**Background**

A consumer brand that sells radio-controlled toys wants a self-balancing dancing robot on two wheels for children of six and up. It drives, dances, boxes, carries things and answers hand gestures. The brand has it made under contract. The maker is a toy factory with a toolroom, moulding presses, painting, pad printing, ultrasonic welding and assembly lines. Its suppliers make circuit boards, motors, turned and stamped metal, die castings, springs and packaging.

**Goals**

- 100,000 a year, at a factory cost of no more than 12 US dollars without the remote.
- At least 0.4 m/s on hard floors.
- At least 0.4 h of play at an average draw of 3.5 W, and a charge in under 3 h.
- Arms that take a pose and hold it while the robot dances.
- A white body with black details that don't wear off when it falls over.

**Constraints**

- No more than 260 mm high, 180 mm wide in any pose, and 500 g.
- 4.8 V nominal supply, as in the rest of the range. Charging through a USB-C socket.
- It works with the brand's existing 2.4 GHz remote.
- It takes the brand's existing tray, whose tab needs a blind socket 10 mm wide and 2 mm high, about 100 mm above the floor. The tray carries 200 g, centred 80 mm ahead of the wheel axis and 105 mm above the floor.
- It will be lifted by one hand of the robot, and will fall from a 0.7 m table.
- Indoor use, with dust and hair on the floor.
- EN 71-1 and EN 62115. The battery compartment opens only with a tool, and no finger may get between a wheel and the body.

The designer's answer:

**What the balance asks of the wheels**

The tray sets the torque. 200 g at 80 mm ahead of the axle is 0.2 × 9.81 × 0.08 = 0.157 N m, or 0.078 N m a wheel, if the robot is to stay upright while the load is put on. Without a load, a body of about 340 g with its centre 50 mm above the axle (both estimates) needs only 0.043 N m in all at 15° of lean.

The cost limit points to brushed can motors of size 130, with 3.6 mN m at stall and 11,500 rpm free. Three gear stages of 3, 3.33 and 4 make 40 to 1. At 90% a mesh, that gives 0.0036 × 40 × 0.73 = 0.105 N m a wheel at stall. On a 78 mm wheel, 0.4 m/s is 98 rpm, a third of the motor's free speed, so about 0.07 N m is left for balancing on the move.

Two stages would save a gear, but each would need 6.3 to 1, or 76 teeth against 12. At module 0.5 the first wheel would reach 22 + 19 = 41 mm from the axle, past the tyre's 39 mm.

**Two drives between two wheels**

Motors end to end on the axle line don't fit: each is 25 mm long, and there are only 31 mm between the gear cases. So each motor lies parallel to the axle and 17.5 mm off it, one ahead and one behind, and they overlap lengthwise. Both drives then fit in a drum 70 mm long and 63 mm across. Everything below the axle stays within the tyre's radius, so the robot can lean without scraping. The drum ends 2.2 to 2.7 mm from the wheel, too narrow for a finger.

Balancing reverses the drive all the time, so play matters. The output gear and the wheel are pressed onto a 4 mm steel hexagon, 0.08 and 0.06 mm tight, which leaves only the teeth. At 0.14 mm a mesh they add up to 0.9° at the wheel, or 0.6 mm at the tread. Drawn hexagon bar needs no key or milled flat. Acetal bushes turn with it in the ABS case. The gears alternate between nylon and acetal, so that no plastic runs against itself.

The motor's shaft carries a disc with eight slots, which a two-channel light barrier reads. That gives 8 × 4 × 40 = 1,280 counts a turn, 0.19 mm of floor each.

**Arms without motors**

Six small servos would let the arms dance by themselves. They would add about 55 g, and their current would call for AA cells, some 60 g more: from 400 g that passes 500 g, and the cost with it. I let the child pose the arms and let rubber hold them. Each shoulder, elbow and wrist has an O-ring, squeezed by 0.25, 0.3 and 0.18 mm. An arm of about 23 g with its centre 50 mm out needs 0.011 N m. I expect about 0.06 N m from the shoulder ring, still to be tested. Shoulders and wrists turn all round; the elbow opens from 84° to 134°, between edges of the shells.

Because the robot gets lifted by a hand, the shoulder doesn't rely on a snap. A screwed flange 19 mm across holds the peg behind its bearing.

**Power on the back**

4.8 V is four nickel-metal hydride cells. AAA cells of 0.4 Ah hold 1.92 Wh, which is 0.55 h at 3.5 W. AA cells would only buy play time that nobody asked for. The four cells lie across a hump on the back, where their weight works against the forearms. The door hooks in at its foot and has a captive M2 screw in a metal insert, so that it needs a tool and the screw can't get lost.

The USB-C socket feeds a charger of 200 mA, which takes about 2.4 h with losses. A voltage detector turns the robot off under 3.9 V, and each motor has a resettable fuse that trips when it stays stalled.

**A seam that everything lies in**

Parting the body left and right would put the seam down the face and chest. I part it front and rear through the axes of neck, shoulders and axles. Head, arms and drives can then all be laid into the rear shell from the front; the drives are screwed down there, and the front shell shuts the others in. Six screws from behind close the body, and four close the head.

At this volume the shells, trims and gears are injection moulded: ABS for most, 2 mm thick in the body and 1.8 mm in the head, with about 1° of draft. The front shells' screw bosses are short and cored, and the rear shells' wells reach across the seam to them, so that the show faces don't sink. The lenses are polycarbonate and the tyres TPE.

For the black details I weigh spray painting against separate mouldings. Paint needs masks, and scuffs each time the robot falls. Separate black trims cost tools, but their colour goes right through. The body trims have pegs that are heat-staked from inside.

**Eyes that see a hand**

An infrared emitter sits in each pupil, and a receiver behind a window in the forehead. Light leaking inside the head would look like a hand, so a black shroud gives each emitter its own tube out through the visor, and the receiver a hood.

The main board stands in the chest. The head harness runs up through the neck, and the motor, encoder and speaker leads down through the waist. The arms need no wires. The main feed, the motors and the signals have plugs of 2.5, 2 and 1.25 mm pitch, so none fits a socket of another kind. The speaker faces the floor through slots in the seam.

**Putting it together**

The rear shell is the base. Power board, main board and speaker go in first, then the two drives with their wheels already on. Pressing a wheel on takes an estimated 400 to 600 N, more than the gear case should bear, so it is done beforehand against an anvil under the shaft's inner end. Head and arms are laid in next. The chest lamp's lead is 120 mm long, so that it can be plugged in with the front shell laid aside. The front shell then passes between the wheels. For service, the battery comes out by one screw; anything else means opening the body, even the head, because the neck holds both its halves.

**Check against the brief**

- Height: met, 220 mm, or about 230 mm with an arm raised.
- Width: met, about 155 mm with the arms at their widest.
- Mass: about 400 g by estimate; to be confirmed on a scale.
- Speed: met on paper, 0.49 m/s at 120 rpm.
- Play time: met on paper, 0.55 h at 3.5 W.
- Charging: met on paper, 2.4 h.
- Holding a pose: to be tested, above all while dancing.
- Tray: the socket is 10 by 2 mm and about 16 mm deep. The motors can hold the load for a moment, but not for long. To balance at rest the robot must lean back until 0.2 × 80 = (0.34 × 50 + 0.2 × 66) × tan of the lean, which is about 28°. Loose things will slide on the tray at that angle, so for them the target is missed; for things that are held it is to be tested. The tray is the brand's own, so I ask the buyer: may it get a rim that stops loose things at 28°?
- Lifting by a hand: to be tested; the pull is only 5 N at the mass limit.
- Fall from a table: missed for a landing on the side of one wheel, to be tested for all others. The shaft yields at about 6.7 mm³ × 400 N/mm² / 39 mm = 69 N at the tread, and stopping 400 g from 0.7 m at that force would take 40 mm. A thicker shaft needs a larger gear hub, which would run into the second gear, so before release each wheel must get a raised ring on its inside that meets the drum before the shaft yields. How high has to be worked out and tried in falls, as the ABS drum must then take the blow. The model's wheels still lack this ring.
- Dust and hair: to be tested. The gear cases are closed but for a slot that passes the encoder's lead, and the axles have no seals.
- Black details: met for wear, as they are coloured through; whether they all stay on in a fall is to be tested.
- Remote and gestures: to be tested.
- Safety standards: to be tested. The door needs a tool, and the gap to the wheel is 2.2 mm at the drum's seam and 2.7 mm where its draft opens it most. Where the pelvis stands above the drum, it alone would leave about 5 mm, and a small fingertip could get in, so a rim 2.6 mm high on each end of the drum narrows the gap to between 2.5 and 2.9 mm. That is the place to probe.
- Factory cost: not costed. The unpowered arms and the brushed motors serve it; the separate trims, which cost tools and staking, may not. Parts, tools and assembly must be added up against the 12 dollars before any tool is ordered.

design.py (build123d, millimetres) builds the pieces and their assembly, and ends with product, the parts list, where each made piece names the folder of its shop programs. Its other words: bodies: what moves as one, the first standing still; joins: how the copies of a body hold; joints: a tree, each at 0 in the pose drawn; holds_by: the pair that keeps a setting, or hand, or load; flexible: thin and springy; stops: copies that meet at the end of a range; couples: gears, screws, belts and cables; rolls: how it runs on the floor; cables: drawn only; order: each copy with the way it comes from, and how far; show: about six seconds of the product at work; along: threaded on before the wire is fixed; yearly: how many are made in a year; spec: the ratings, loads, sizes and flows of such a product; drives: what moves each axis; tools: tool points with their payload; balances: it walks, flies, swims or balances. Part 1 of 3:

FILE: design.py
"""KiB Robot: a self-balancing toy on two driven wheels, with arms that are posed by hand."""

import math
from bisect import bisect
from functools import cache
from itertools import accumulate

from build123d import *


FRONT, REAR = -1, 1  # the way a body or head shell faces along y
LEFT, RIGHT = 1, -1  # the robot's own sides along x
OUTER, INNER = 1, -1  # the way an arm's half faces along the shoulder axis

# Mouldings
WALL = 2.0  # body shells
HEAD_WALL = 1.8
THIN_WALL = 1.5  # wheels, gear cases and battery box
RIB = 1.2
INSIDE_R, THIN_INSIDE_R, ROOT_R = WALL / 2, 0.7, 0.5  # inside corners between walls, between thin walls, and at the root of a boss or flange
GATE_ROOM = 0.6  # stays free over the vestige of a gate
DRAFT = 1.0
CORE_DRAFT = 0.75  # bosses, ribs and wells
SEAT_DRAFT = 0.6  # bores and faces that fit
SEAM_DRAFT = 2.5  # sculpted skins where they meet at a seam
END_DRAFT = 1.5  # their flat ends
SHUT_DRAFT = 3.5  # slots in a seam, where the mould shuts steel on steel
GLUE_GAP = 0.05
TRIM = 1.2  # black trims stand so high on their shell
PEG_D, PEG_HOLE_D = 2.0, 2.15  # trim pegs
STAKE_HEAD, STAKE_LAND_D = (3.8, 3.0, 1.1), 4.3  # a heat-staked peg's head (foot, top, height) and the flat that it lies on
LEAD_IN = 0.3
LIP_W, LIP_H, LIP_PLAY = 0.9, 1.4, 0.1

# Thread-forming screws ST2.2 and their bosses
SCREW_D, SCREW_HEAD_D, SCREW_HEAD_H = 2.2, 4.2, 1.8
SHORT_SCREW, LONG_SCREW = 6.5, 9.5
PILOT_D, CLEAR_D, BOSS_D, WELL_D, WELL_WALL = 1.7, 2.5, 4.4, 5.0, 1.2
WELL_R = (WELL_D - SCREW_HEAD_D) / 2  # the round that a screw's head leaves room for
BOSS_L = 11  # a front shell's bosses are short and cored to its wall; the rear shell's wells reach across the seam to them

# Skeleton
WHEEL_R, WHEEL_W, WHEEL_X = 39.0, 12.5, 37.2  # WHEEL_X: the inner face
AXLE_Z = WHEEL_R
SHOULDER_X, SHOULDER_Z, SPLAY = 59, 143, 4
UPPER_ARM_L = 27.5
FOREARM_L, FOREARM_DROP = 39.5, 11  # elbow to cuff, and the forearm's axis below the elbow
SHOULDER_POSE = {LEFT: 67, RIGHT: 17}  # forward of hanging
ELBOW_POSE = 37  # short of a right angle
ELBOW_RANGE = (-7, 43)
WHEEL_POSE = {LEFT: 60, RIGHT: -4}  # the first spoke

# Skins. A row: place along the skin, both edges across it, depth from the seam, fullness (2 is an ellipse).
def centred(*rows):
    return tuple((u, -half, half, depth, n) for u, half, depth, n in rows)


def two_sided(*rows):
    return tuple((-u, *rest) for u, *rest in rows[:0:-1]) + rows


CHEST_HALF_W = {84: 30, 94: 34.2, 106: 38.5, 118: 42.6, 128: 45.5, 138: 46.5, 147: 46.5, 155: 45.8, 161: 44.2, 165: 42.2, 167: 40.6}
CHEST_DEPTH = {FRONT: (25.3, 29.3, 33.2, 36.2, 37.3, 36.8, 33.5, 28.3, 21.5, 14, 8),
               REAR: (24, 26, 27.5, 28.5, 29, 28.5, 27, 24, 19, 12, 7)}
CHEST_FULL = (2.6, 2.6, 2.7, 2.9, 3.1, 3.2, 3.2, 3.2, 3.2, 3.2, 3.2)
CHEST = {side: centred(*zip(CHEST_HALF_W, CHEST_HALF_W.values(), depth, CHEST_FULL)) for side, depth in CHEST_DEPTH.items()}
BELLY = centred((69, 20, 19, 2.4), (77, 22, 21, 2.4), (82, 24.5, 23, 2.4), (90, 26.5, 23.5, 2.4))
HIPS = centred((62, 27, 26.5, 2.4), (68, 26, 25, 2.4), (73, 23.8, 22.7, 2.4), (76.3, 23.2, 22.2, 2.4))
PELVIS = two_sided((0, 5, 73.5, 32.6, 3.1), (12, 5, 73.5, 32.6, 3.0), (22, 5.3, 73.2, 32.8, 2.6), (32, 5.5, 72.2, 32.8, 2.25))
PELVIS_EDGE = ((9.5, 0), (10.3, 10, 0), (13.8, 19, 0), (17, 28), (25, 44), (36, 63), (36, 80))  # where the pelvis stands above the drum
DRUM_R, DRUM_X, DRUM_Z, DRUM_EDGE_R = 31.5, 35.0, 38.3, 2.5
THIGH, THIGH_H = ((17.5, 0), (33, 0), (33, 27.3), (19.5, 27.3)), 1.5  # the raised pads low on the drum
GUARD, GUARD_H = ((33.1, 45), (34.7, 45), (34.7, 75), (33.1, 75)), 2.6  # the rims on the drum's ends that keep fingers out beside the wheels
SCOOP = {FRONT: ((-4, 148.6, 19.8), (12, 148.3, 17.5), (21, 148, 13.5), (27, 145.3, 9.5), (32, 140, 6.5), (35, 135.5, 5.5), (40, 126, 4)),
         REAR: ((-4, 148.6, 19.8), (12, 148.3, 17.8), (22, 148, 14), (33, 147.5, 10))}  # depth, height in the middle, rise at the shoulder
SCOOP_HALF_W = 38
NECK_R, NECK_Z = 21.5, 153.8

# Relief and trims of the body, as x and z; a third number marks a point on a curve, and halves are mirrored
BREASTBONE = ((11.5, 82), (17, 103), (12.5, 107.5), (14.6, 115, 0), (13.8, 123, 0), (10, 129.5), (10, 141))
CHEST_PANEL = ((24, 113), (34, 116), (40.3, 126), (42.3, 137), (39.8, 146.3), (24.5, 132.5))
SHOULDER_PAD = {FRONT: ((-0.7, 119.3), (12, 120), (19, 125.5, 0), (20.3, 131.5, 0), (18.8, 137), (21.8, 144, 0), (19.5, 153.5, 0), (8, 162), (-0.7, 162.4)),
                REAR: ((-0.7, 119.3), (10, 120), (15, 125.5, 0), (16.1, 131.5, 0), (15, 137), (17.6, 144, 0), (16.3, 153.5, 0), (7, 162), (-0.7, 162.4))}  # from the side: depth and z
COLLAR_STEP = ((4, 133), (20, 133), (20.5, 140.3), (14, 140.8), (11, 142), (4.4, 138.5))
RIVET_AT, RIVET_D = (18.5, 126), 3.0
RELIEF = 0.7
BUCKLE_ROOT, BUCKLE_FACE, BUCKLE_Y = ((8, 85), (13, 106)), ((6, 87.5), (8.5, 97.3)), (22, 40.5)  # the tray's socket
BUCKLE_BLEND, BUCKLE_BAR, BAR_H = 1.2, ((12.9, 85.5), (15.9, 85.5), (21, 103), (19.5, 108), (17.8, 103)), 1.0
TRAY_SLOT, TRAY_FLOOR = (10, 99.3, 101.3), 17.5  # width, lower and upper edge; the end of its sleeve
TRAY_LOAD = (0, -80, 105)  # the middle of the tray, which is an accessory
CODPIECE = ((5, 15.5), (6.2, 24, 0), (9.3, 31), (7.6, 36.4), (13.6, 53.6), (9, 63.8), (0, 66.6))
KEELS, KEEL_H = {RELIEF: {16.2: 4.4, 20: 4.9, 25: 5.8, 31: 7.4, 37.3: 7}, 0: {8.6: 6.4, 10.4: 6.8, 12.6: 7, 15: 7.2}}, 0.7  # the ridge on the codpiece and under it: height, half width
BELT_BEAD = ((14, 53.8), (30.5, 65.5), (30, 66.9), (13.8, 55.6))
DRUM_GROOVES = ((24, 25.5), (27, 18.3))
SHIELD = ((6, 37.7), (12.2, 53.8), (8.2, 62.8), (0, 65.3))
SHIELD_CREST = ((35.8, 36), (36.1, 52), (32.2, 67))  # depth and height along its ridge
SHIELD_SLOPE = 9
BELT = ((13.4, 56.2), (30.8, 68.2), (30.8, 75.6), (10.2, 63.3))
FLANK = {FRONT: ((38, 88.3), (38, 96.3), (24, 97.6), (21, 94.6, 0), (23.5, 91.2)),
         REAR: ((38, 88.3), (38, 96.3), (27, 97.3), (27, 90.5))}
COLLAR_STUD = ((3.6, 137.4), (5.3, 144.6))
COLLAR_FLASH = ((21.8, 142), (26.3, 145), (30.3, 150.4), (27.3, 150.6), (24.3, 146.6), (19.3, 145.2))
FITTING_AT, FITTING_D, FITTING_Y = (21.5, 35.7), 16, 34.9
LENS = ((0, 106, 0), (7, 108.6, 0), (10, 116, 0), (8.6, 123, 0), (4.8, 129.7, 0), (0, 134.3))
LENS_CENTRE, LENS_R, LENS_SEAT_Y, LENS_WALL, LENS_FLANGE = (0, -17, 121), 24, 30, 1.3, 1.5
LENS_ROOM_TOP = 131.6  # inside, the lens's point is rounded off

# Each trim is heat-staked from inside, and clocked by a second stud, a plain peg or its pocket
STUDS = {"collar": {(0, 141): 27}, "flash": {(23, 144.3): 25.5}, "shield": {(0, 43): 30.4, (0, 57): 28}, "belt": {(12.9, 61.3): 25},
         "fitting": {(17.7, 37): 30.2, (25.3, 37): 30.2}, FRONT: {(25, 94.3): 17.5}, REAR: {(28.6, 95.6): 11.5}}  # place, and depth of the land
PEGS = {"belt": (20, 64.7), FRONT: (29.2, 93.2), REAR: (28.6, 91.5)}  # FRONT and REAR: the flank strips

# Back of the body
HUMP_W, HUMP_Z, HUMP_Y = 52, (85, 145), 33
BAY_W, BAY_Z, BAY_DEPTH = 46, (95.8, 138.8), 10.8  # takes four AAA cells (IEC R03) side by side
CELL_D, PACK_L, CELLS = 10.6, 45, 4  # in their sleeve
DOOR_W, DOOR_Z, DOOR_SCREW_Z = 49, (94.3, 144.4), 141.8
BAY_FLOOR, BAY_MIDDLE = HUMP_Y - BAY_DEPTH, sum(BAY_Z) / 2
TAB_W, TAB_DROP = 7.4, 2  # the door steps down, so that its screw lies flush
HOOK_W, HOOK_Z, HOOK_TOE = 11.6, 90.0, 2.0
PACK_PLUG, POCKET_PLAY, PLUG_CRADLE_H = (6, 4.5, 14), 0.2, 2.4  # the pack's plug lies in a low cradle, in a well under the cells
LEAD_WELL_W, LEAD_WELL_Z, LEAD_WINDOW = 30, (101, 133), (-14, -5, 124, 132)  # the well stows the slack of both leads
FINGER_NOTCH = (7, 19, 142.4, 25.5)  # over the pack, on both sides: its edges, top and floor
DOOR_SCREW_L, DOOR_WAIST, RETAINER = 6, (1.5, 2.2), (4, 1.7, 0.5)  # captive M2 screw, its waist, and the washer that rides there
INSERT_D, INSERT_L = 3, 4  # heat-set; its knurl is drawn plain
POWER_Z, POWER_T, POWER_EDGE, POWER_STOP_X = 88, 1.2, 30.8, 25.5  # the power board lies flat in two rails, and the front shell stops its ears
POWER_BOARD = ((17, 9), (17, 0.1), (27, 0.1), (27, 8.5), (23.85, 14), (23.85, POWER_EDGE), (6.8, POWER_EDGE), (6.8, 28.6))
RAIL_X, RAIL_Y = 22.2, 17
PACK_PADS, FEED_PADS, PAD_PITCH = (-9.5, 17), (-21.5, 4.5), 2.2  # where the leads are soldered to the power board
SWITCH_X, SWITCH_BODY, SWITCH_KNOB, SWITCH_TRAVEL = -13, (8.6, 4.6, 4.4), (1.5, 1.5, 4), 2  # SK12D07-G4 slide switch
SOCKET_X, SOCKET_BODY, SOCKET_Y, SOCKET_RECESS = 14, (8.94, 3.26, 6.8), 31.95, (12.6, 6.7, 1)  # USB-C receptacle, its mouth, and room for the plug's body
LAMP_X, LAMP_HOLE_D = -20, 1.8  # the charging lamp

# Inside the body
BODY_SCREWS = {(38, 154.5): 6.5, (31, 108): 10, (24, 14): 7}
BOARD_T = 1.6
MAIN_BOARD, MAIN_AT, MAIN_HOLES = (52, 50), (13.5, 117), (42, 36)  # its back's depth and its middle's height
CHEST_BOARD, CHEST_BOARD_AT, CHEST_HOLES = (38, 16), (26, 120), 30
PLUGS = {"battery": (-14, -21), "left motor": (5, -21), "right motor": (-5, -21), "left encoder": (22.5, -8.5), "right encoder": (-22.5, -8.5),
         "speaker": (-22.5, 11.5), "chest": (-22.5, 2), "head": (-11, 21.5), "aerial": (20, 13)}  # on the main board
PLUG_H = 6
SPEAKER_D, SPEAKER_RIM, SPEAKER_H, SPEAKER_MAGNET_D, SPEAKER_Z = 28, 2.5, 5, 14, 11.5
WEB_Y, WEB_ROOT_Y, WEB_TOP = 5, 15, 70  # the webs that brace the drives' bosses
BOSS_CORE_D, BOSS_CORE_Y = 2.2, 12.3  # these bosses are cored from the back
SPEAKER_RIB_X, GRILLE_PITCH, GRILLE_SLOT = 8, 3.2, (1.9, 7)

# Head
HEAD = two_sided((0, 152, 218.2, 33, 2.3), (14, 153.7, 216.4, 31.5, 2.3), (24.5, 158, 211.2, 26.8, 2.25), (31, 164.5, 204.8, 20.5, 2.1), (36, 174.3, 194.7, 10.5, 2))
CHIN_RING_R, CHIN_Z = 23.3, (154, 162)
CHIN = ((0, 155.6), (5, 156.8, 0), (12, 160.3), (12, 168))
STEM_R, STEM_FLANGE_R, STEM_KEY_W = 9, 12, 2  # the neck's peg
BROW = ((12.3, 198), (20, 196.1, 0), (27.9, 192.9), (40, 186.5), (40, 225))
CROWN = {FRONT: ((12.2, 197.3), (14, 203, 0), (18, 208.3, 0), (24.3, 212.3), (27, 216.2), (20, 225)),
         REAR: ((14, 204), (19, 207.3, 0), (24.3, 212.3), (27, 216.2), (20, 225))}
CROWN_PEG = (10.5, 210.5)
CROWN_CREST, CREST_SHIFT = ((8, 200.2), (10, 205.5, 0), (15, 211), (17, 225)), (0, -0.9, -0.35)  # the raised middle, which fades toward the top
CROWN_BAR = (4, 11.3, 197.7, 199.4)  # beside the window
VISOR = ((0, 166.3), (3, 166.9, 0), (9, 169.9, 0), (17, 172, 0), (23, 174.6, 0), (27, 178.7, 0), (28.7, 185, 0), (27.5, 192.6), (20, 195.8, 0), (12.2, 197.7))
VISOR_FLANGE, VISOR_BACK_Y = 1.4, 17.5
WINDOW = ((3.7, 195.8), (6.7, 205), (6, 206.8))
WINDOW_FACE, WINDOW_CHIN, WINDOW_HOLE_D = ((35.2, 196), (30.6, 208)), ((32.9, 195.8), (34.4, 198.2)), 4.4
WINDOW_Z = 202.4
EYE_AT, EYE_ARC_R, EYE_LINE, EYE_BAR, PUPIL_D = (15.3, 184.7), 5.8, 1.3, (5, 5.6), 6.1  # EYE_BAR: length, and how far under the pupil
EYE_PLATE_Y, EYE_PLATE_R = 23.5, 7.6
EAR_Z, EAR_X, EAR_R, EAR_H, EAR_RING = 184.4, 37.6, 11.7, 2.6, ((30, 16), (37.2, 12.6))
EAR_NOTCHES, EAR_SEAM = (-48, -26, -4, 18, 40), (0.4, 0.25)  # grooves round each half of a ring, and the one across the cap
EAR_STEM_W, EAR_FLANGE_D = 4.2, 9  # the stem is square and stands on a corner
HEAD_SCREWS = {(22, 201.5): 9, (17, 165): 10}
HEAD_BOARD_Y, HEAD_HOLES = 14, (12, 203.5)
HEAD_BOARD = ((20, 174), (23, 177), (23, 192), (16, 197), (16, 207.5))
EMITTER_Y, EMITTER_D, EMITTER_FLANGE, EMITTER_L, EMITTER_LEGS = 25.1, 3, (3.8, 1), 5.2, (2.54, 0.5)  # 3 mm infrared LED, on long legs
HOOD, HOOD_WALL, SNOUT_D, SHROUD_TIE = (14.4, 8, 5.5), 1.1, 6.6, (3, 3)  # the receiver's room; the ties' height over the pupils and off the board

# Arms, about their own pivots: x along the shoulder axis, -y forward
EGG_HALF_W = {-23: 9.5, -16: 11.7, -8: 13.2, 0: 13.5, 8: 12.2, 15: 9, 19: 5.2, 20.6: 2.2}
EGG_DEPTH = {OUTER: (7.5, 9.6, 11, 11.2, 10, 7, 3.8, 1.5), INNER: (7.2, 8, 8, 7.5, 6.6, 5.2, 3.2, 1.4)}
EGG = {half: centred(*((z, w, d, 2.2) for (z, w), d in zip(EGG_HALF_W.items(), depth))) for half, depth in EGG_DEPTH.items()}
EGG_GROOVE_Z = 6.5
UPPER_ARM_SCREWS = (10.8, -12)
ARM_WALL, ARM_FLOOR, SPIGOT = 1.8, 2.0, 0.6  # the bosses of one half reach into the other
PIVOT_D, PIVOT_SEAT_D, PIVOT_LAND, PIVOT_PLAY, PIVOT_TIE_W = 12, 8, 0.8, 0.3, 3.6
BEARING_X, BEARING_L, BEARING_W, BEARING_FLANGE = 26, 2.4, 13.2, (16, 1.2)  # the square bush round the friction ring: outer face, length, width, flange
PIVOT_RIB_T, PIVOT_RIB_Z = 1.0, (-10.4, 24)  # the rib that carries it: thickness at the seam, foot and top
PIVOT_RING, PIVOT_SQUEEZE = 1.5, 0.25  # O-ring 8 x 1.5
PIVOT_BORE_D = PIVOT_SEAT_D + 2 * (PIVOT_RING - PIVOT_SQUEEZE)
FLANGE_R, FLANGE_T, FLANGE_KEY = 9.5, 2.0, 4.6
BARREL_R, BARREL_HALF_L = 8, 10.6
TONGUE_T, TONGUE_W, EYE_R, ELBOW_PIN_D = 4.2, 8, 5.3, 5  # each half's leaf
ELBOW_RING, ELBOW_SQUEEZE = 1.5, 0.3  # O-ring 5 x 1.5
FOREARM = ((-39.5, -22, 0, 11, 2), (-35, -22.6, 0.6, 11.6, 2), (-25, -22.7, 0.7, 11.7, 2), (-15, -22.5, -0.2, 11.4, 2), (-8, -21.2, -2.5, 9.8, 2.3), (0, -19.5, -2.5, 8.8, 2.8), (5, -17.8, -1.5, 8, 2.8), (7.6, -15.5, -1.2, 6.2, 2.8))
CUFF_RINGS = (-35.8, -26.5)
FOREARM_STRIP = (-25.8, -9, 4.2, 0.5)  # the raised strip on top: both ends, half width, height
FOREARM_SCREW = (-31.3, -5.2)
PAD_Y, PAD_L, PAD_R, PAD_TOP, PAD_RIBS = -24.5, 19, 14.4, 3.0, 4
PAD_PEGS, PAD_PEG_DROP, PAD_LAND = 10, 3.2, 8.9  # pitch, height under the axis, and the land of their heads
PAD_POCKET = (5, 2.2)  # over the forearm's gate: length, and reach from the seam
WRIST_D, WRIST_RING, WRIST_SQUEEZE, WRIST_RIB = 4, 1.0, 0.18, (3.2, 4.6)  # the peg's tail carries an O-ring 4 x 1
WRIST_NECK_D, WRIST_FLANGE_D, WRIST_BLEND, WRIST_CORE_D = 7.4, 10, 0.6, 1.9
CUFF_R, CUFF_T = 10, 3.5
PALM = ((-2, -11), (-22, -11), (-22, -4.6), (-15.5, -4.6), (-11, -5.8, 0), (-6.6, -4.6, 0), (-4.3, 1.5), (-2, 2.5))
HEEL_POCKET = (6.7, 2.6, 4.6)  # radius, width, depth
PALM_BACK = ((0, 1), (8.8, 1), (9.9, 7, 0), (9.6, 13, 0), (7.6, 18, 0), (4, 20.6), (0, 21))  # radius and reach of the back of the hand
FINGER = ((-16.6, -6), (-18.9, -3.4, 0), (-19.8, 0.6, 0), (-18.6, 5.4), (-15.6, 5), (-16.2, 0.8, 0), (-15, -2.6, 0), (-12.5, -6))
FINGER_HALF_W, FINGER_GROOVE = 6.6, (0.45, 0.2)  # the grooves are as shallow as the mould lets go
THUMB = ((-2, 3.2), (-6, 4.4, 0), (-9.6, 3.2), (-12.2, 4), (-11.4, 6.8), (-6.5, 8.2, 0), (-2, 7.6))
THUMB_HALF_W = 2.1

# Wheels, about their own axis with z outward
RIM_R = 37.5
TYRE_SEAT_R, TYRE_STRETCH = 36.3, 0.8  # the tyre is moulded 2% under its seat and stretched on; it is drawn unstretched
TYRE_KEYS, TYRE_KEY = 6, (3, 0.35)  # ribs on the seat that drive it: width and height
TREAD_ROWS, TREAD_COUNT, TREAD_DIMPLE, TREAD_DEPTH = 6, 84, (2.1, 2.0), 0.45
SPOKES, SPOKE_R, SPOKE_W, SPOKE_H, SPOKE_PEGS = 3, (7.6, 35), 8, 2, 16
HUB_CAP_R, HUB_CAP_H, HUB_LOBE_W, HUB_WELL_D = 10, 4.5, 8, 7.2
HUB_D, HUB_DEPTH, WHEEL_SCREW_R = 9, 8, 27
WHEEL_GATE_R, GATE_PAD_D, LOBE_POCKET = 7.4, 3.2, (2.8, 2.5)  # the drum is gated on a pad beside its hub, the face under a pocket in a lobe of the hub cap

# Drives, about the axle with z outward from the gear case's floor
CASE_X, CASE_R, CASE_EDGES, CASE_H, CASE_WALL = 15.4, 28.2, (18, -20), 13.3, 1.3
MODULE, PINION_TEETH, WHEEL_TEETH, SHIFT, BACKLASH = 0.5, 12, (36, 40, 48), 0.3, 0.14
GEAR_W, GEAR_LEVELS, GEAR_WEB = 3, (2.3, 5.8, 9.6), 1.3
MOTOR_AT = (-17.5, 0)
MOTOR_D, MOTOR_FLATS, MOTOR_L, MOTOR_SHAFT_D, MOTOR_SHAFT_L = 20, 15, 25, 2, 9.5  # size 130
MOTOR_NOSE, MOTOR_TAIL, CRADLE_H, MOTOR_EAR, MOTOR_EAR_T = (6, 1.6), (10, 2), 10, (-20, 12.4), 2
MOTOR_EDGE_R = 0.8  # the drawn can's front edge
MOTOR_STALL = 0.0036  # N m at 4.8 V
GEAR_BORE = 1.96  # pressed onto the motor's knurled shaft, which is drawn plain
PIN_D, PIN_L, PIN_Z, PIN_ROOM, PIN_CAP = 2, 16, -0.9, 0.7, 1.0  # ISO 2338, which may be 0.5 longer
SHAFT_AF, SHAFT_Z, SHAFT_L = 4, -7.7, 37.5  # drawn hexagon bar, h9
GEAR_PRESS, HUB_PRESS, HEXAGON_LEAD_IN = 0.08, 0.06, 0.45  # output gear and wheel are pressed on, so that the drive reverses without play
CLIP_GROOVE_D, CLIP_D, CLIP_GAP, CLIP_T, CLIP_AT = 2.3, 6, 1.94, 0.6, 1.3  # DIN 6799; it passes through the bush's seat
AXLE_SCREW_D, AXLE_SCREW_L, AXLE_THREAD_L, AXLE_DRILL_D, AXLE_DRILL_L = 2, 8, 7, 1.6, 8.5  # M2
BUSH_D, BUSH_L, BUSH_FLANGE, BUSH_PLAY, BUSH_BOSS_D = 7, 7.3, (9, 1.2), 0.18, 9.9
CASE_SCREWS = ((15, 13), (8, -17), (-24.2, 7))
LUGS, LUG_W, LUG_T, LUG_L, LUG_SCREW_Z = (22, -16.5), 6.4, 1.6, 7.5, -4.7
DISC_R, DISC_T, DISC_Z, DISC_SLOTS, DISC_SLOT_R, DISC_HUB_D, DISC_FLOOR = 7, 1.0, 7.5, 8, 4.2, 4.6, 1.0
SENSOR_W, SENSOR_GAP, SENSOR_ARM, SENSOR_R = 5, 2.4, 2.2, (3.9, 7.6, 9.6)  # tips, throat and foot, from the motor's axis
ENCODER_BOARD, ENCODER_X = (15.2, 11.4, 1.0), -16.2
ENCODER_SLIDE, ENCODER_NOTCH = 9, (2.4, 1.3)  # the board is lowered beside the disc and slid home; the cover locks it by the notch
LEAD_SLOT = (-7, 0.4, -13, -9.3)  # passes the encoder's plug

RATIO = math.prod(teeth / PINION_TEETH for teeth in WHEEL_TEETH)
CENTRES = [MODULE * (teeth + PINION_TEETH) / 2 for teeth in WHEEL_TEETH]


# ---------------------------------------------------------------- shapes that the pieces share
X, Y, Z = Vector(1, 0, 0), Vector(0, 1, 0), Vector(0, 0, 1)


def tan(degrees):
    return math.tan(math.radians(degrees))


def polar(r, degrees):
    return r * math.cos(math.radians(degrees)), r * math.sin(math.radians(degrees))


def facing(side):
    """The axes of a body or head shell: across, up, and out of its mould."""
    return X, Z, Y * side


def sideways(half):
    """The axes of an arm's half: backward, up, and out of its mould."""
    return Y, Z, X * half


def upright(axes):
    return axes[1], axes[0], axes[2]


def spot(axes, u, v, h):
    return axes[0] * u + axes[1] * v + axes[2] * h


def both(*points):
    return [(s * u, v) for u, v in points for s in (LEFT, RIGHT)]


def flipped(outline, s=-1):
    return tuple((s * u, *rest) for u, *rest in outline)


def whole(half):
    """A symmetric outline from its half."""
    return tuple(half) + flipped([p for p in half if p[0]])[::-1]


@cache
def slopes(rows):
    rates = [[(q - p) / (b[0] - a[0]) for p, q in zip(a, b)] for a, b in zip(rows, rows[1:])]
    return [rates[0], *([2 * p * q / (p + q) if p * q > 0 else 0 for p, q in zip(a, b)] for a, b in zip(rates, rates[1:])), rates[-1]]


def between(rows, u):
    """The row at u, on curves through the given rows that never overshoot them."""
    u = min(max(u, rows[0][0]), rows[-1][0])
    k = min(bisect([row[0] for row in rows], u), len(rows) - 1) - 1
    step = rows[k + 1][0] - rows[k][0]
    t = (u - rows[k][0]) / step
    return [(1 - t) ** 2 * ((1 + 2 * t) * a + t * step * p) + t * t * ((3 - 2 * t) * b + (t - 1) * step * q)
            for a, b, p, q in zip(rows[k], rows[k + 1], slopes(rows)[k], slopes(rows)[k + 1])][1:]


def section(rows, u, grow):
    """Middle, half width, depth, fullness and lean of a skin that is grown (or shrunk) all round."""
    near = [(between(rows, u + along), across) for along, across in (polar(grow, a) for a in range(0, 181, 10))]
    pick = max if grow > 0 else min
    low, high, depth = (pick(s * row[k] + across for row, across in near) for k, s in enumerate((-1, 1, 1)))
    half = (high + low) / 2
    return (high - low) / 2, half, depth, between(rows, u)[3], min(tan(SEAM_DRAFT) * depth, half / 2)


def height(rows, u, v, grow=0.0):
    """How far a skin stands from the seam at u, v."""
    middle, half, depth, n, lean = section(rows, u, grow)
    r = 0.0
    for step in (0.5 ** k for k in range(1, 14)):
        r += step * ((half - lean * (r + step)) * (1 - (r + step) ** n) ** (1 / n) > abs(v - middle))
    return (depth + 1) * r - 1


def spaced(places, steps, count):
    """count places that lie at even steps along a curve."""
    run = [0, *accumulate(steps)]
    picks = [(min(bisect(run, s := run[-1] * k / (count - 1)), len(steps)) - 1, s) for k in range(count)]
    return [places[i] + (places[i + 1] - places[i]) * (s - run[i]) / steps[i] for i, s in picks]


@cache
def arch(n, aspect):
    """Points at even steps over a half superellipse."""
    point = lambda t: (math.copysign(abs(math.cos(t)) ** (2 / n), math.cos(t)), round(abs(math.sin(t)), 12) ** (2 / n))
    turns = [math.pi * (1 - math.cos(k * math.pi / 200)) / 2 for k in range(201)]
    fine = [(v, h * aspect) for v, h in map(point, turns)]
    return [point(t) for t in spaced(turns, [math.dist(a, b) for a, b in zip(fine, fine[1:])], 15)]


def skin(rows, axes, grow=0.0):
    """A half body lofted through its rows; it reaches 1 mm past the seam, and its ends have draft."""
    first, last = rows[0][0] - grow, rows[-1][0] + grow
    fine = [first + (last - first) * k / 60 for k in range(61)]
    sizes = [section(rows, u, grow)[1:3] for u in fine]
    steps = [math.hypot(fine[1] - first, max(abs(p - q) for p, q in zip(a, b))) for a, b in zip(sizes, sizes[1:])]
    wires = []
    for u in spaced(fine, steps, min(max(round(sum(steps) / 5), 7), 17)):
        middle, half, depth, n, lean = section(rows, u, grow)
        shear = tan(END_DRAFT) * (1 - 2 * (u - first) / (last - first))
        at = lambda v, h: spot(axes, u + shear * h, middle + v, h)
        points = [at((half - lean * h) * v, (depth + 1) * h - 1) for v, h in arch(n, (depth + 1) / half)]
        step = sum((a - b).length for a, b in zip(points, points[1:])) / 14
        ends = [(at(-lean, way * (depth + 1)) - at(0, 0)).normalized() * step for way in (1, -1)]
        wires.append(Wire([Edge.make_spline(points, ends, parameters=list(range(15)), scale=False), Edge.make_line(points[-1], points[0])]))
    return Solid.make_loft(wires)


def inset(outline, by):
    """The outline moved inward."""
    ring = [Vector(*p[:2]) for p in outline]
    turn = math.copysign(1, sum(a.cross(b).Z for a, b in zip(ring, ring[1:] + ring[:1])))
    normals = [Z.cross(b - a).normalized() * turn for a, b in zip(ring, ring[1:] + ring[:1])]
    moved = [p + (a + b) * (by / max(1 + a.dot(b), 0.4)) for p, a, b in zip(ring, normals[-1:] + normals, normals)]
    return tuple((p.X, p.Y, *old[2:]) for p, old in zip(moved, outline))


def loop(outline, axes, level):
    """The outline as a wire, at one height or lying on a skin."""
    corners = [k for k, p in enumerate(outline) if len(p) == 2]
    edges = []
    for a, b in zip(corners, corners[1:] + [corners[0] + len(outline)]):
        run = [outline[k % len(outline)][:2] for k in range(a, b + 1)]
        if callable(level) and len(run) == 2:
            run = [[p + (q - p) * k / 4 for p, q in zip(*run)] for k in range(5)]
        points = [spot(axes, u, v, level(u, v) if callable(level) else level) for u, v in run]
        knots = [0, *accumulate(math.dist(p, q) for p, q in zip(run, run[1:]))]
        edges.append(Edge.make_line(*points) if len(run) == 2 else Edge.make_spline(points, parameters=[k / knots[-1] for k in knots]))
    return Wire(edges)


def prism(outline, axes, low=-1.0, high=45.0, draft=DRAFT, true_at=None):
    """The outline drawn out of the mould; it narrows by the draft, and is true to size at true_at."""
    true_at = low if true_at is None else true_at
    if not draft:
        return Solid.extrude(Face(loop(outline, axes, low)), axes[2] * (high - low))
    return Solid.make_loft([loop(inset(outline, (h - true_at) * tan(draft)), axes, h) for h in (low, high)], ruled=True)


def relief(outline, axes, surface, rise, bevel=0.5):
    """The bevelled bounds of a panel that rises from a skin, or sinks into it."""
    narrow = inset(outline, bevel)
    low, high = (outline, narrow) if rise > 0 else (narrow, outline)
    under = lambda u, v: max(surface(u, v, min(rise, 0) - 0.4), 0.5)
    over = lambda u, v: max(surface(u, v, max(rise, 0) + 0.4), under(u, v) + 0.5)
    spread = math.copysign(0.3, rise)
    return Solid.make_loft([loop(inset(low, -spread), axes, 0.1), loop(low, axes, under), loop(high, axes, over), loop(inset(high, spread), axes, 45)], ruled=True)


def oblong(u0, u1, v0, v1):
    return (u0, v0), (u1, v0), (u1, v1), (u0, v1)


def post(axes, at, d, start, end, draft=CORE_DRAFT):
    """A boss, peg or hole of diameter d at start, that widens by the draft toward end."""
    plane = Plane(spot(axes, *at, start), z_dir=axes[2] * math.copysign(1, end - start), x_dir=axes[0])
    length = abs(end - start)
    return Solid.make_cone(d / 2, d / 2 + length * tan(draft), length, plane) if draft else Solid.make_cylinder(d / 2, length, plane)


def turned(profile, plane=Plane.XY):
    """A profile of radii and heights, revolved about the plane's z."""
    axes = plane.x_dir, plane.z_dir, plane.y_dir
    return Solid.revolve(Face(loop(profile, axes, 0)), 360, Axis((0, 0, 0), plane.z_dir)).translate(plane.origin)


def puck(side, r, low, high):
    """Half of an upright round, whose flat ends have draft from the seam."""
    return Solid.make_cylinder(r, high - low + 2, Plane((0, 0, low - 1), x_dir=Y * -side, z_dir=Z)) & prism(oblong(-r - 2, r + 2, low, high), facing(side), -0.9, r + 1, true_at=0)


def beyond(axes, level=0.0):
    """All that lies behind a level: by default, the other half's side of the seam."""
    return prism(oblong(-120, 120, -120, 240), axes, level - 60, level, 0)


def rounded(solid, pick, radius=INSIDE_R):
    """The solid with the edges that pick takes from it rounded."""
    with BuildPart() as part:
        add(solid)
        fillet(pick(part), radius)
    return part.part


def off_floor(out):
    """Picks all edges of a solid but those round its face that lies furthest along out."""
    return lambda part: part.edges() - part.faces().sort_by(Axis((0, 0, 0), out))[-1].edges()


def lead_in(axes, at, d, mouth, inward, size=LEAD_IN):
    """The chamfer at the mouth of a bore; inward is the way that the bore runs from there."""
    return post(axes, at, d - 0.2, mouth + inward * (size + 0.1), mouth - inward * 0.02, 45)


def peg(axes, at, tip, root):
    """A plain peg under a trim, with a lead-in."""
    r, plane = PEG_D / 2, Plane(spot(axes, *at, tip), z_dir=axes[2], x_dir=axes[0])
    return turned(((0, 0), (r - LEAD_IN, 0), (r, LEAD_IN), (r, root - tip), (0, root - tip)), plane)


def stud(axes, at, land, root, staked):
    """A peg that is heat-staked to a head on the land inside its shell; as moulded, it stands proud by the head's volume."""
    foot, top, high = STAKE_HEAD
    if not staked:
        return peg(axes, at, land - high * (foot ** 2 + foot * top + top ** 2) / (3 * PEG_D ** 2), root)
    plane = Plane(spot(axes, *at, land), z_dir=axes[2], x_dir=axes[0])
    return turned(((0, -high), (top / 2, -high), (foot / 2, 0), (PEG_D / 2, 0), (PEG_D / 2, root - land), (0, root - land)), plane)


def stud_land(axes, at, land):
    """The pad inside a shell that a stud is staked on."""
    return post(axes, at, STAKE_LAND_D - 0.2, land, 45)


def stud_hole(axes, at, land, room=6):
    """A stud's hole, and the room for its head."""
    return [post(axes, at, PEG_HOLE_D, land - 1, 45, 0), post(axes, at, STAKE_LAND_D, land, land - room, DRAFT)]


def along_x(side=LEFT, at=(0, 0, 0)):
    return Plane(at, x_dir=Y * side, z_dir=X * side)


def lip(edge, axes, wall, groove):
    """The locating lip along a stretch of the seam, or the rebate that takes it; edge lists points of the skin, with the room on their left."""
    points = [Vector(*p) for p in edge]
    normals = [Z.cross(b - a).normalized() for a, b in zip(points[:1] + points, points[1:] + points[-1:])]
    outer, inner = (wall - LIP_W - 0.1 - LIP_PLAY, wall + 0.6) if groove else (wall - LIP_W - 0.1, wall - 0.1)
    band = []
    for by, way in ((outer, 1), (inner, -1)):
        run = [tuple(p + n * by)[:2] for p, n in zip(points, normals)]
        if not groove:
            run[0], run[-1] = ([a + (b - a) * 0.4 / math.dist(p, q) for a, b in zip(p, q)] for p, q in (run[:2], run[:-3:-1]))
        band += [run[0], *((*p, 0) for p in run[1:-1]), run[-1]][::way]
    return prism(band, axes, *((-0.5, LIP_H + 0.2) if groove else (-LIP_H, 0)), 0)


def screw_bosses(axes, places):
    return [post(axes, at, BOSS_D, -0.5, 45) for at in places]


def screw_wells(axes, places):
    return [post(axes, at, WELL_D + 2 * WELL_WALL, -0.5, 45) for at in places]


def closing(screws):
    """The screws that shut two shells, on both sides: each one's place, and how far before the seam its boss and well meet."""
    return [(at, joint) for place, joint in screws.items() for at in both(place)]


def closing_bosses(screws):
    return [post(facing(FRONT), at, BOSS_D, joint, 45) for at, joint in closing(screws)]


def closing_pilots(screws):
    return [pilot(facing(FRONT), at, joint, BOSS_L) for at, joint in closing(screws)]


def closing_wells(screws, end=45):
    return [post(facing(REAR), at, WELL_D + 2 * WELL_WALL, -joint, end, SEAT_DRAFT) for at, joint in closing(screws)]


def closing_holes(screws):
    axes = facing(REAR)
    return [hole for at, joint in closing(screws) for hole in (post(axes, at, WELL_D, WALL - joint, 45, SEAT_DRAFT), post(axes, at, CLEAR_D, -joint - 1, WALL + 1 - joint, 0))]


def pilot(axes, at, start, depth):
    """A cored hole for a thread-forming screw, with a lead-in."""
    way = math.copysign(1, depth)
    plane = Plane(spot(axes, *at, start), z_dir=axes[2] * way, x_dir=axes[0])
    r = PILOT_D / 2 + 0.05
    return turned(((0, -0.6), (r + 0.25, -0.6), (r + 0.25, 0), (r, 0.3), (r - abs(depth) * tan(SEAT_DRAFT), abs(depth)), (0, abs(depth))), plane)


# ---------------------------------------------------------------- body
def chest(side, grow=0.0):
    return skin(CHEST[side], upright(facing(side)), grow)


def pelvis(side, grow=0.0):
    return skin(PELVIS, facing(side), grow)


def on_chest(x, z, grow=0.0):
    return height(CHEST[FRONT], z, x, grow)


def on_pelvis(x, z, grow=0.0):
    return height(PELVIS, x, z, grow)


def scoop(side, grow=0.0):
    """The air over the collar, between the two shoulders."""
    def level(x, y):
        middle, rise = between(SCOOP[side], y)
        return middle + rise * abs(x / SCOOP_HALF_W) ** 3

    first, last = SCOOP[side][0][0], SCOOP[side][-1][0]
    wires = []
    for y in (first + (last - first) * k / 11 for k in range(12)):
        low, high = max(y - 1, first), min(y + 1, last)
        steep = lambda x: math.hypot(1, level(x + 0.5, y) - level(x - 0.5, y), (level(x, high) - level(x, low)) / (high - low))
        dish = [Vector(x, side * y, level(x, y) + grow * steep(x)) for x in range(-50, 51, 10)]
        top = [Vector(x, side * y, 215) for x in (50, -50)]
        wires.append(Wire([Edge.make_spline(dish, parameters=list(range(11))), *Wire.make_polygon([dish[-1], *top, dish[0]], close=False).edges()]))
    return Solid.make_loft(wires)


def drum(side, grow=0.0):
    """The round lower body that reaches to the wheels."""
    r, x, edge = DRUM_R + grow, DRUM_X + grow, max(DRUM_EDGE_R + grow, INSIDE_R)
    with BuildPart() as part:
        add(Solid.make_cylinder(r, 2 * x + 4, Plane((-x - 2, 0, DRUM_Z), x_dir=Y * -side, z_dir=X)))
        for s in (LEFT, RIGHT):
            split(bisect_by=Plane((s * x, 0, 0), z_dir=(s, side * tan(DRAFT), 0)), keep=Keep.BOTTOM)
        fillet(part.faces().filter_by(GeomType.PLANE).edges(), edge)
    return part.part


def buckle(grow=0.0):
    """The block on the belly that the tray lies on."""
    with BuildPart() as part:
        ends = zip((BUCKLE_ROOT, BUCKLE_FACE), (BUCKLE_Y[0], BUCKLE_Y[1] + grow))
        add(Solid.make_loft([loop(inset(whole(outline), -grow), facing(FRONT), y) for outline, y in ends], ruled=True))
        if grow in (0, -WALL):
            fillet(part.edges() - part.edges().group_by(Axis.Y)[-1], INSIDE_R if grow else BUCKLE_BLEND)
    return part.part


def hump(grow=0.0):
    """The battery's housing on the back."""
    with BuildPart() as part:
        with BuildSketch(Plane.XZ.offset(-HUMP_Y - grow)):
            with Locations((0, sum(HUMP_Z) / 2)):
                RectangleRounded(HUMP_W + 2 * grow, HUMP_Z[1] - HUMP_Z[0] + 2 * grow, 3 + grow)
        extrude(amount=HUMP_Y + grow - 3, taper=-DRAFT)
        if grow in (0, -WALL):
            fillet(part.edges().group_by(Axis.Y)[-1], ROOT_R if grow else 0.8)
    return part.part


@cache
def trunk(side, grow=0.0):
    """One half of the body as a solid: its outside, or with a negative grow its room, whose corners are rounded."""
    axes, room = facing(side), grow == -WALL

    def eased(solid, by, k):
        """In the room, the corner round the k-th face is rounded."""
        return rounded(solid, lambda part: [e for e in part.faces().sort_by(by)[k].edges() if (e @ 0.5).Y * side > 0]) if room else solid

    with BuildPart() as part:
        add(eased(chest(side, grow), Axis.Z, 0))
        if grow == 0:
            pad = chest(side, BAR_H)
            add([pad & prism(flipped(SHOULDER_PAD[side], side), sideways(s), 36, 55, 0) for s in (LEFT, RIGHT)])
        if grow == 0 and side == FRONT:
            floor = chest(side, -RELIEF)
            panels = whole(BREASTBONE), CHEST_PANEL, flipped(CHEST_PANEL)
            add([relief(panel, axes, on_chest, -RELIEF, 0.9) - floor for panel in panels], mode=Mode.SUBTRACT)
            add([pad & relief(flipped(BUCKLE_BAR, s), axes, on_chest, BAR_H, 0.5) for s in (LEFT, RIGHT)])
        add(scoop(side, grow), mode=Mode.SUBTRACT)
        if room:
            fillet(part.edges().sort_by(SortBy.LENGTH)[-1], INSIDE_R)  # round the collar
        add(eased(puck(side, NECK_R + grow, 143, NECK_Z + grow), Axis.Z, -1))
        add(skin(BELLY, upright(axes), grow))
        add(eased(skin(HIPS, upright(axes), grow), Axis.Z, -1))
        add(eased(pelvis(side, grow) & prism(inset(whole(PELVIS_EDGE), -grow), axes, -0.8), SortBy.AREA, -1))
        add(drum(side, grow))
        add([eased(drum(side, grow + THIGH_H) & prism(inset(flipped(THIGH, s), -grow), axes, -0.8, true_at=28), Axis.Z, 0) for s in (LEFT, RIGHT)])
        if grow == 0:
            rim = Solid.make_cylinder(DRUM_R + GUARD_H, 2 * DRUM_X, Plane((-DRUM_X, 0, DRUM_Z), x_dir=Y * -side, z_dir=X))
            add([rim & prism(flipped(GUARD, s), axes, draft=SEAT_DRAFT) for s in (LEFT, RIGHT)])
        if side == FRONT:
            add(buckle(grow))
        else:
            add(hump(grow))
        add(beyond(axes, 0 if grow == 0 else -0.4), mode=Mode.SUBTRACT)
    return part.part


def keel(base, widths):
    """A low ridge that runs on from the shield's crest."""
    across = (-1, -0.15), (0, KEEL_H), (1, -0.15), (0, -1)
    return Solid.make_loft([Wire.make_polygon([(s * half, -on_pelvis(s * half, z, base + rise), z) for s, rise in across]) for z, half in widths.items()])


def shoulder(side):
    """Where an arm hangs: x runs along the shoulder's axis, toward the robot's left on both sides."""
    return Pos(side * SHOULDER_X, 0, SHOULDER_Z) * Rot(0, -side * SPLAY, 0)


def bearing_ribs(side):
    """The rib behind each shoulder that carries its bearing; a web ties its foot to the flank."""
    outer = -BEARING_X - BEARING_FLANGE[1] - 0.15
    inner, (foot, top) = outer - PIVOT_RIB_T, PIVOT_RIB_Z
    blade = (inner, foot), (-10, foot), (-10, foot + PIVOT_RIB_T), (outer, foot + PIVOT_RIB_T), (outer, top), (inner, top)
    return [shoulder(s) * prism(flipped(blade, s), facing(side), -0.5, 40, -SEAT_DRAFT, 0) for s in (LEFT, RIGHT)]


def body_lips(side):
    flank = [(section(CHEST[side], z, 0)[1], z) for z in (87, 94, 101)], [(section(CHEST[side], z, 0)[1], z) for z in (115, 121, 127, 133)]
    drum_foot = [(x, DRUM_Z - DRUM_R) for x in (12, 14.2, 16.4)]
    drum_end = [(DRUM_X, z) for z in (46, 54, 62)]
    return [lip(flipped(e, s)[::s], facing(side), WALL, side == REAR) for e in (*flank, drum_foot, drum_end) for s in (LEFT, RIGHT)]


def body_openings(side):
    """What both body shells leave open at the seam: neck, shoulders, axles and the speaker's grille."""
    cuts = [Solid.make_cylinder(STEM_R + 0.1, 8, Plane.XY.offset(NECK_Z - 5))]
    for s in (LEFT, RIGHT):
        half = BEARING_W / 2
        notch = whole(((half + 0.8, -side), (half + 0.12, 0.5 * side), (half + 0.05, half * side)))
        cuts.append(shoulder(s) * post(sideways(s), (0, 0), PIVOT_D + PIVOT_PLAY, -9, -20, 0))
        cuts.append(shoulder(s) * prism(notch, upright(sideways(s)), -PIVOT_END - 1, -BEARING_X, 0))
        cuts.append(Solid.make_cylinder(BUSH_BOSS_D / 2 + 0.2, 6, along_x(s, (s * (DRUM_X - 4), 0, AXLE_Z))))
    if side == REAR:
        cuts.append(prism(oblong(-STEM_KEY_W / 2 - 0.15, STEM_KEY_W / 2 + 0.15, NECK_Z - 4, NECK_Z + 1), facing(side), 5, STEM_FLANGE_R + 0.2, 0))
    width, length = GRILLE_SLOT
    return cuts + [prism(oblong(x - width / 2, x + width / 2, 3, 8.4), facing(side), -1, length, SHUT_DRAFT, 0) for x in (GRILLE_PITCH * k for k in range(-1, 2))]


def speaker_ribs(side):
    seat = Solid.make_cylinder(SPEAKER_D / 2 + 0.1, SPEAKER_RIM + 0.2, Plane.XY.offset(SPEAKER_Z - 0.1))
    blade = oblong(SPEAKER_RIB_X - RIB / 2, SPEAKER_RIB_X + RIB / 2, 4, SPEAKER_Z + SPEAKER_H)
    return [prism(flipped(blade, s), facing(side), 6, 34, -CORE_DRAFT, 6) - seat for s in (LEFT, RIGHT)]


def trim_studs(*trims):
    """Place and land of each stud of these trims, on both sides."""
    return [(at, land) for trim in trims for place, land in STUDS[trim].items() for at in sorted(set(both(place)))]


def trim_lands(side, *trims):
    return [stud_land(facing(side), at, land) for at, land in trim_studs(*trims)]


def trim_holes(side, *trims):
    axes = facing(side)
    plain = [post(axes, at, PEG_HOLE_D, 3, 45, 0) for trim in trims if trim in PEGS for at in both(PEGS[trim])]
    return plain + [hole for at, land in trim_studs(*trims) for hole in stud_hole(axes, at, land)]


def collar_pockets(grow=0.0):
    floor = scoop(FRONT, -RELIEF - grow)
    return [floor & prism(inset(outline, -0.35 - grow), facing(FRONT), 15, 39, -DRAFT, 31) for outline in (whole(COLLAR_STUD), COLLAR_FLASH, flipped(COLLAR_FLASH))]


def tray_slot(grow=0.0):
    """The blind slot for the tray's tab, or with a wall's grow its sleeve."""
    width, low, high = TRAY_SLOT
    slot = prism(inset(oblong(-width / 2, width / 2, low, high), -grow), facing(FRONT), TRAY_FLOOR - grow, 45, -SEAT_DRAFT, TRAY_FLOOR)
    return slot if grow else rounded(slot, off_floor(-Y), ROOT_R)

def make_body_front():
    axes = facing(FRONT)
    lamp_screws = both((CHEST_HOLES / 2, CHEST_BOARD_AT[1]))
    trims = "collar", "flash", "shield", "belt", "fitting", FRONT
    stop = oblong(POWER_STOP_X - RIB / 2, POWER_STOP_X + RIB / 2, POWER_Z - 3, POWER_Z + POWER_T + 1.2)
    with BuildPart() as room:
        add(trunk(FRONT, -WALL))
        add(pelvis(FRONT, RELIEF - WALL) & prism(inset(whole(CODPIECE), WALL), axes, 20, true_at=30))  # keeps the wall even under the codpiece
        add(closing_bosses(BODY_SCREWS) + bearing_ribs(FRONT) + speaker_ribs(FRONT), mode=Mode.SUBTRACT)
        add([post(axes, at, BOSS_D, CHEST_BOARD_AT[0], 45) for at in lamp_screws], mode=Mode.SUBTRACT)
        add(prism(inset(whole(LENS), -LENS_FLANGE), axes, LENS_SEAT_Y, 45, -DRAFT), mode=Mode.SUBTRACT)
        add([tray_slot(RIB), *(prism(flipped(stop, s), axes, -0.5, 25, -SEAT_DRAFT) for s in (LEFT, RIGHT)), *trim_lands(FRONT, *trims)], mode=Mode.SUBTRACT)
    with BuildPart() as part:
        add(trunk(FRONT))
        raised = pelvis(FRONT, RELIEF)
        add([raised & relief(panel, axes, on_pelvis, RELIEF, 0.35) for panel in (whole(CODPIECE), BELT_BEAD, flipped(BELT_BEAD))])
        add([keel(*ridge) for ridge in KEELS.items()])
        step = scoop(FRONT, -0.45)
        add([step & prism(flipped(COLLAR_STEP, s), axes, 25, 45, -DRAFT) for s in (LEFT, RIGHT)], mode=Mode.SUBTRACT)
        add(collar_pockets(), mode=Mode.SUBTRACT)
        rivet = on_chest(*RIVET_AT) - 0.6
        add([post(axes, at, RIVET_D, rivet, 45, 10) - post(axes, at, RIVET_D / 2, rivet - 1, rivet + 0.5, -10) for at in both(RIVET_AT)], mode=Mode.SUBTRACT)
        floor = drum(FRONT, THIGH_H - 0.6)
        grooves = [oblong(x, DRUM_X + 2, z - 0.8, z + 0.8) for x, z in DRUM_GROOVES]
        add([prism(flipped(g, s), axes, 15, 35, -DRAFT, 25) - floor for g in grooves for s in (LEFT, RIGHT)], mode=Mode.SUBTRACT)
        add(room.part, mode=Mode.SUBTRACT)
        add(body_lips(FRONT))
        add(body_openings(FRONT), mode=Mode.SUBTRACT)
        add([prism(inset(whole(LENS), -0.1), axes, LENS_SEAT_Y - 1, 45, true_at=LENS_SEAT_Y), tray_slot()], mode=Mode.SUBTRACT)
        add(prism(inset(whole(LENS), -0.1), axes, LENS_SEAT_Y - 0.1, LENS_SEAT_Y + LEAD_IN + 0.1, 45, LENS_SEAT_Y + LEAD_IN), mode=Mode.SUBTRACT)  # the lens's lead-in
        add(trim_holes(FRONT, *trims), mode=Mode.SUBTRACT)
        add(closing_pilots(BODY_SCREWS) + [pilot(axes, at, CHEST_BOARD_AT[0], 8) for at in lamp_screws], mode=Mode.SUBTRACT)
    return part.part


def recess(width, heights, floor, grow=0.0):
    """A hollow in the middle of the back."""
    return prism(inset(oblong(-width / 2, width / 2, *heights), -grow), facing(REAR), floor - grow, HUMP_Y + 3, -CORE_DRAFT)


POCKET_FLOOR = BAY_FLOOR - PACK_PLUG[1] - POCKET_PLAY


def bay(grow=0.0):
    """The battery bay, the well for the pack's plug and leads, the notch for the door's tab, and two for the fingers."""
    near, far, top, floor = FINGER_NOTCH
    fingers = [prism(flipped(inset(oblong(near, far, BAY_Z[1] - 1, top), -grow), s), facing(REAR), floor - grow, HUMP_Y + 3, -CORE_DRAFT) for s in (LEFT, RIGHT)]
    with BuildPart() as hollow:
        add([rounded(recess(*sizes, grow), off_floor(Y), THIN_INSIDE_R + grow) for sizes in ((BAY_W, BAY_Z, BAY_FLOOR), (LEAD_WELL_W, LEAD_WELL_Z, POCKET_FLOOR))])
        if grow == THIN_WALL:
            fillet(hollow.faces().filter_by(Axis.Y).sort_by(Axis.Y)[1].inner_wires()[0].edges(), THIN_INSIDE_R)
    return [hollow.part, recess(TAB_W + 0.4, (BAY_Z[1] - 1, HUMP_Z[1] + 1), HUMP_Y - TAB_DROP, grow),
            *(finger if grow else rounded(finger, off_floor(Y), THIN_INSIDE_R) for finger in fingers)]


def plug_cradle():
    x, z = (PACK_PLUG[k] / 2 + POCKET_PLAY for k in (0, 2))
    half = (x - 1.2, z), (x, z), (x, -z), (x - 1.2, -z), (x - 1.2, -z - RIB), (x + RIB, -z - RIB), (x + RIB, z + RIB), (x - 1.2, z + RIB)
    return [prism([(s * u, BAY_MIDDLE + v) for u, v in half], facing(REAR), POCKET_FLOOR - 0.3, POCKET_FLOOR + PLUG_CRADLE_H) for s in (LEFT, RIGHT)]


INSERT_Y = HUMP_Y - TAB_DROP - RETAINER[2]
POWER_TOP = POWER_Z + POWER_T
SWITCH_Z, SOCKET_Z = POWER_TOP + SWITCH_BODY[1] / 2, POWER_TOP + SOCKET_BODY[1] / 2


def power_rails():
    levels = (POWER_Z - 2, POWER_Z), (POWER_TOP + 0.1, POWER_TOP + 0.3 + RIB)
    return [prism(flipped(oblong(RAIL_X, HUMP_W / 2 - 0.5, *z), s), facing(REAR), RAIL_Y, HUMP_Y - 1, -SEAT_DRAFT, POWER_EDGE) for z in levels for s in (LEFT, RIGHT)]


def oval(width, high, plane, depth):
    """The section of a USB-C shell, drawn out along the plane's z."""
    with BuildPart() as part:
        with BuildSketch(plane):
            SlotOverall(width, high)
        extrude(amount=depth)
    return part.part


def socket_recess(grow=0.0):
    width, high, depth = SOCKET_RECESS
    return oval(width + 2 * grow, high + 2 * grow, Plane((SOCKET_X, HUMP_Y - depth - grow, SOCKET_Z), x_dir=X, z_dir=Y), 3)


def main_screws():
    return both(*((MAIN_HOLES[0] / 2, MAIN_AT[1] + s * MAIN_HOLES[1] / 2) for s in (-1, 1)))


def drive_screws():
    return both(*((CASE_X + LUG_SCREW_Z, AXLE_Z + z) for z in LUGS))


def web_root(blade):
    """A bevel fills the corner where a web stands on the inside of the pelvis."""
    wall = lambda grow: lambda x, z: on_pelvis(x, z, grow - WALL)
    levels = (0.1, WEB_ROOT_Y), (0.1, wall(-2 * ROOT_R)), (-3 * ROOT_R, wall(ROOT_R)), (-3 * ROOT_R, 35)
    return Solid.make_loft([loop(inset(blade, by), facing(REAR), level) for by, level in levels], ruled=True)


def drive_blades():
    """The outlines of the webs: between the drives' bosses, from the upper bosses to the wall, and from the lower ones to the speaker's ribs."""
    x, (high, low), half = CASE_X + LUG_SCREW_Z, (AXLE_Z + z for z in LUGS), RIB / 2
    foot = SPEAKER_Z + SPEAKER_H - 1
    brace = (SPEAKER_RIB_X - half, foot), (SPEAKER_RIB_X + half, foot), (x + half, low), (x - half, low)
    stay = oblong(x - half, x + half, high, WEB_TOP)
    return [oblong(-x, x, z - half, z + half) for z in (high, low)], [stay, flipped(stay)], [brace, flipped(brace)]


def make_body_rear():
    axes, door_screw = facing(REAR), (0, DOOR_SCREW_Z)
    seats = [(main_screws(), MAIN_AT[0], 7), (drive_screws(), LUG_T / 2, 10)]
    across, stays, braces = drive_blades()
    rib = oblong(SPEAKER_RIB_X - RIB / 2, SPEAKER_RIB_X + RIB / 2, SPEAKER_Z, SPEAKER_Z + SPEAKER_H - 1)
    with BuildPart() as room:
        add(trunk(REAR, -WALL))
        add([prism(blade, axes, WEB_Y, 35, -CORE_DRAFT) for blade in across], mode=Mode.SUBTRACT)
        fillet(room.edges(Select.NEW).filter_by(lambda e: min((e @ 0).Y, (e @ 1).Y) > WEB_ROOT_Y and e.length > BOSS_D), ROOT_R)
        for blade in (*braces, rib, flipped(rib)):
            add(web_root(blade), mode=Mode.SUBTRACT)
        add([prism(blade, axes, WEB_Y + 1, 35, -CORE_DRAFT) for blade in stays + braces], mode=Mode.SUBTRACT)
        add(bay(THIN_WALL), mode=Mode.SUBTRACT)
        add(closing_wells(BODY_SCREWS) + bearing_ribs(REAR) + speaker_ribs(REAR) + power_rails() + trim_lands(REAR, REAR), mode=Mode.SUBTRACT)
        add([post(axes, at, BOSS_D, y, 45) for places, y, depth in seats for at in places], mode=Mode.SUBTRACT)
        add(post(axes, door_screw, 2 * INSERT_D, INSERT_Y - INSERT_L - 1 - THIN_WALL, 45), mode=Mode.SUBTRACT)
        x, z = drive_screws()[2]
        add([prism(flipped(oblong(x, x + 4.3, z - 1.5, z + 1.5), s), axes, 23.5, 35, -DRAFT) for s in (LEFT, RIGHT)], mode=Mode.SUBTRACT)  # ties the lower bosses to the wall
    with BuildPart() as part:
        add(trunk(REAR))
        add(room.part, mode=Mode.SUBTRACT)
        add(body_lips(REAR) + body_openings(REAR), mode=Mode.SUBTRACT)
        add(bay(), mode=Mode.SUBTRACT)
        add(closing_wells(BODY_SCREWS, 1) + plug_cradle())
        add(closing_holes(BODY_SCREWS) + trim_holes(REAR, REAR), mode=Mode.SUBTRACT)
        add([pilot(axes, at, y, depth) for places, y, depth in seats for at in places] + [post(axes, at, BOSS_CORE_D, BOSS_CORE_Y, 45, SEAT_DRAFT) for at in drive_screws()], mode=Mode.SUBTRACT)
        add([post(axes, door_screw, RETAINER[0] + 0.3, INSERT_Y, HUMP_Y, 0), post(axes, door_screw, INSERT_D - 0.06, INSERT_Y - INSERT_L - 1, HUMP_Y, 0)], mode=Mode.SUBTRACT)
        slide, knob = (SWITCH_KNOB[0] + SWITCH_TRAVEL) / 2 + 0.5, SWITCH_KNOB[1] / 2 + 0.5
        windows = [(oblong(*LEAD_WINDOW), POCKET_FLOOR),
                   (oblong(-HOOK_W / 2 - 0.2, HOOK_W / 2 + 0.2, HOOK_Z, HOOK_Z + THIN_WALL + HOOK_TOE + 0.4), HUMP_Y),
                   (oblong(SWITCH_X - slide, SWITCH_X + slide, SWITCH_Z - knob, SWITCH_Z + knob), HUMP_Y)]
        add([prism(outline, axes, y - WALL - 0.5, y + 1, 0) for outline, y in windows], mode=Mode.SUBTRACT)
        add([oval(SOCKET_BODY[0] + 0.4, SOCKET_BODY[1] + 0.4, Plane((SOCKET_X, POWER_EDGE, SOCKET_Z), x_dir=X, z_dir=Y), 3), socket_recess()], mode=Mode.SUBTRACT)
        add(post(axes, (LAMP_X, POWER_TOP + 0.6), LAMP_HOLE_D, POWER_EDGE, HUMP_Y + 1, 0), mode=Mode.SUBTRACT)
    return part.part


def pegs(trim, side, staked, root, surface=None):
    """A trim's studs up to their root, and its plain peg, which reaches through the wall under the surface."""
    axes = facing(side)
    plain = [peg(axes, PEGS[trim], surface(*PEGS[trim], -WALL), root)] if surface else []
    return plain + [stud(axes, at, land, root, staked) for at, land in STUDS[trim].items()]


def make_shield(staked=True):
    axes = facing(FRONT)
    with BuildPart() as part:
        add(prism(whole(SHIELD), axes, 20, 40, 3, 33))
        for s in (LEFT, RIGHT):
            crest = Edge.make_spline([(-s, -y - tan(SHIELD_SLOPE), z) for y, z in SHIELD_CREST])
            air = Wire([crest, *Wire.make_polygon([crest @ 1, crest @ 1 - Y * 15, crest @ 0 - Y * 15, crest @ 0], close=False).edges()])
            add(Solid.extrude(Face(air), Vector(s, tan(SHIELD_SLOPE), 0) * 16), mode=Mode.SUBTRACT)
        add(pelvis(FRONT, RELIEF + GLUE_GAP), mode=Mode.SUBTRACT)
        add(pegs("shield", FRONT, staked, 34))
    return part.part


def make_belt_left(staked=True):
    with BuildPart() as part:
        add(prism(BELT, facing(FRONT), 1.5, 40, true_at=25))
        add(pelvis(FRONT, GLUE_GAP), mode=Mode.SUBTRACT)
        add(pegs("belt", FRONT, staked, 34, on_pelvis))
        add(pelvis(FRONT, TRIM), mode=Mode.INTERSECT)
    return part.part


def mirrored(piece):
    with BuildPart() as part:
        add(piece)
        mirror(about=Plane.YZ, mode=Mode.REPLACE)
    return part.part


def make_belt_right(staked=True):
    return mirrored(make_belt_left(staked))


@cache
def flank_strip(side, staked):
    with BuildPart() as part:
        add(prism(FLANK[side], facing(side), GLUE_GAP, 35, true_at=20))
        add(chest(side, GLUE_GAP), mode=Mode.SUBTRACT)
        add(pegs(side, side, staked, 30, lambda x, z, grow: height(CHEST[side], z, x, grow)))
        add(chest(side, TRIM), mode=Mode.INTERSECT)
    return part.part


def make_flank_front_left(staked=True):
    return flank_strip(FRONT, staked)


def make_flank_front_right(staked=True):
    return mirrored(flank_strip(FRONT, staked))


def make_flank_rear_left(staked=True):
    return flank_strip(REAR, staked)
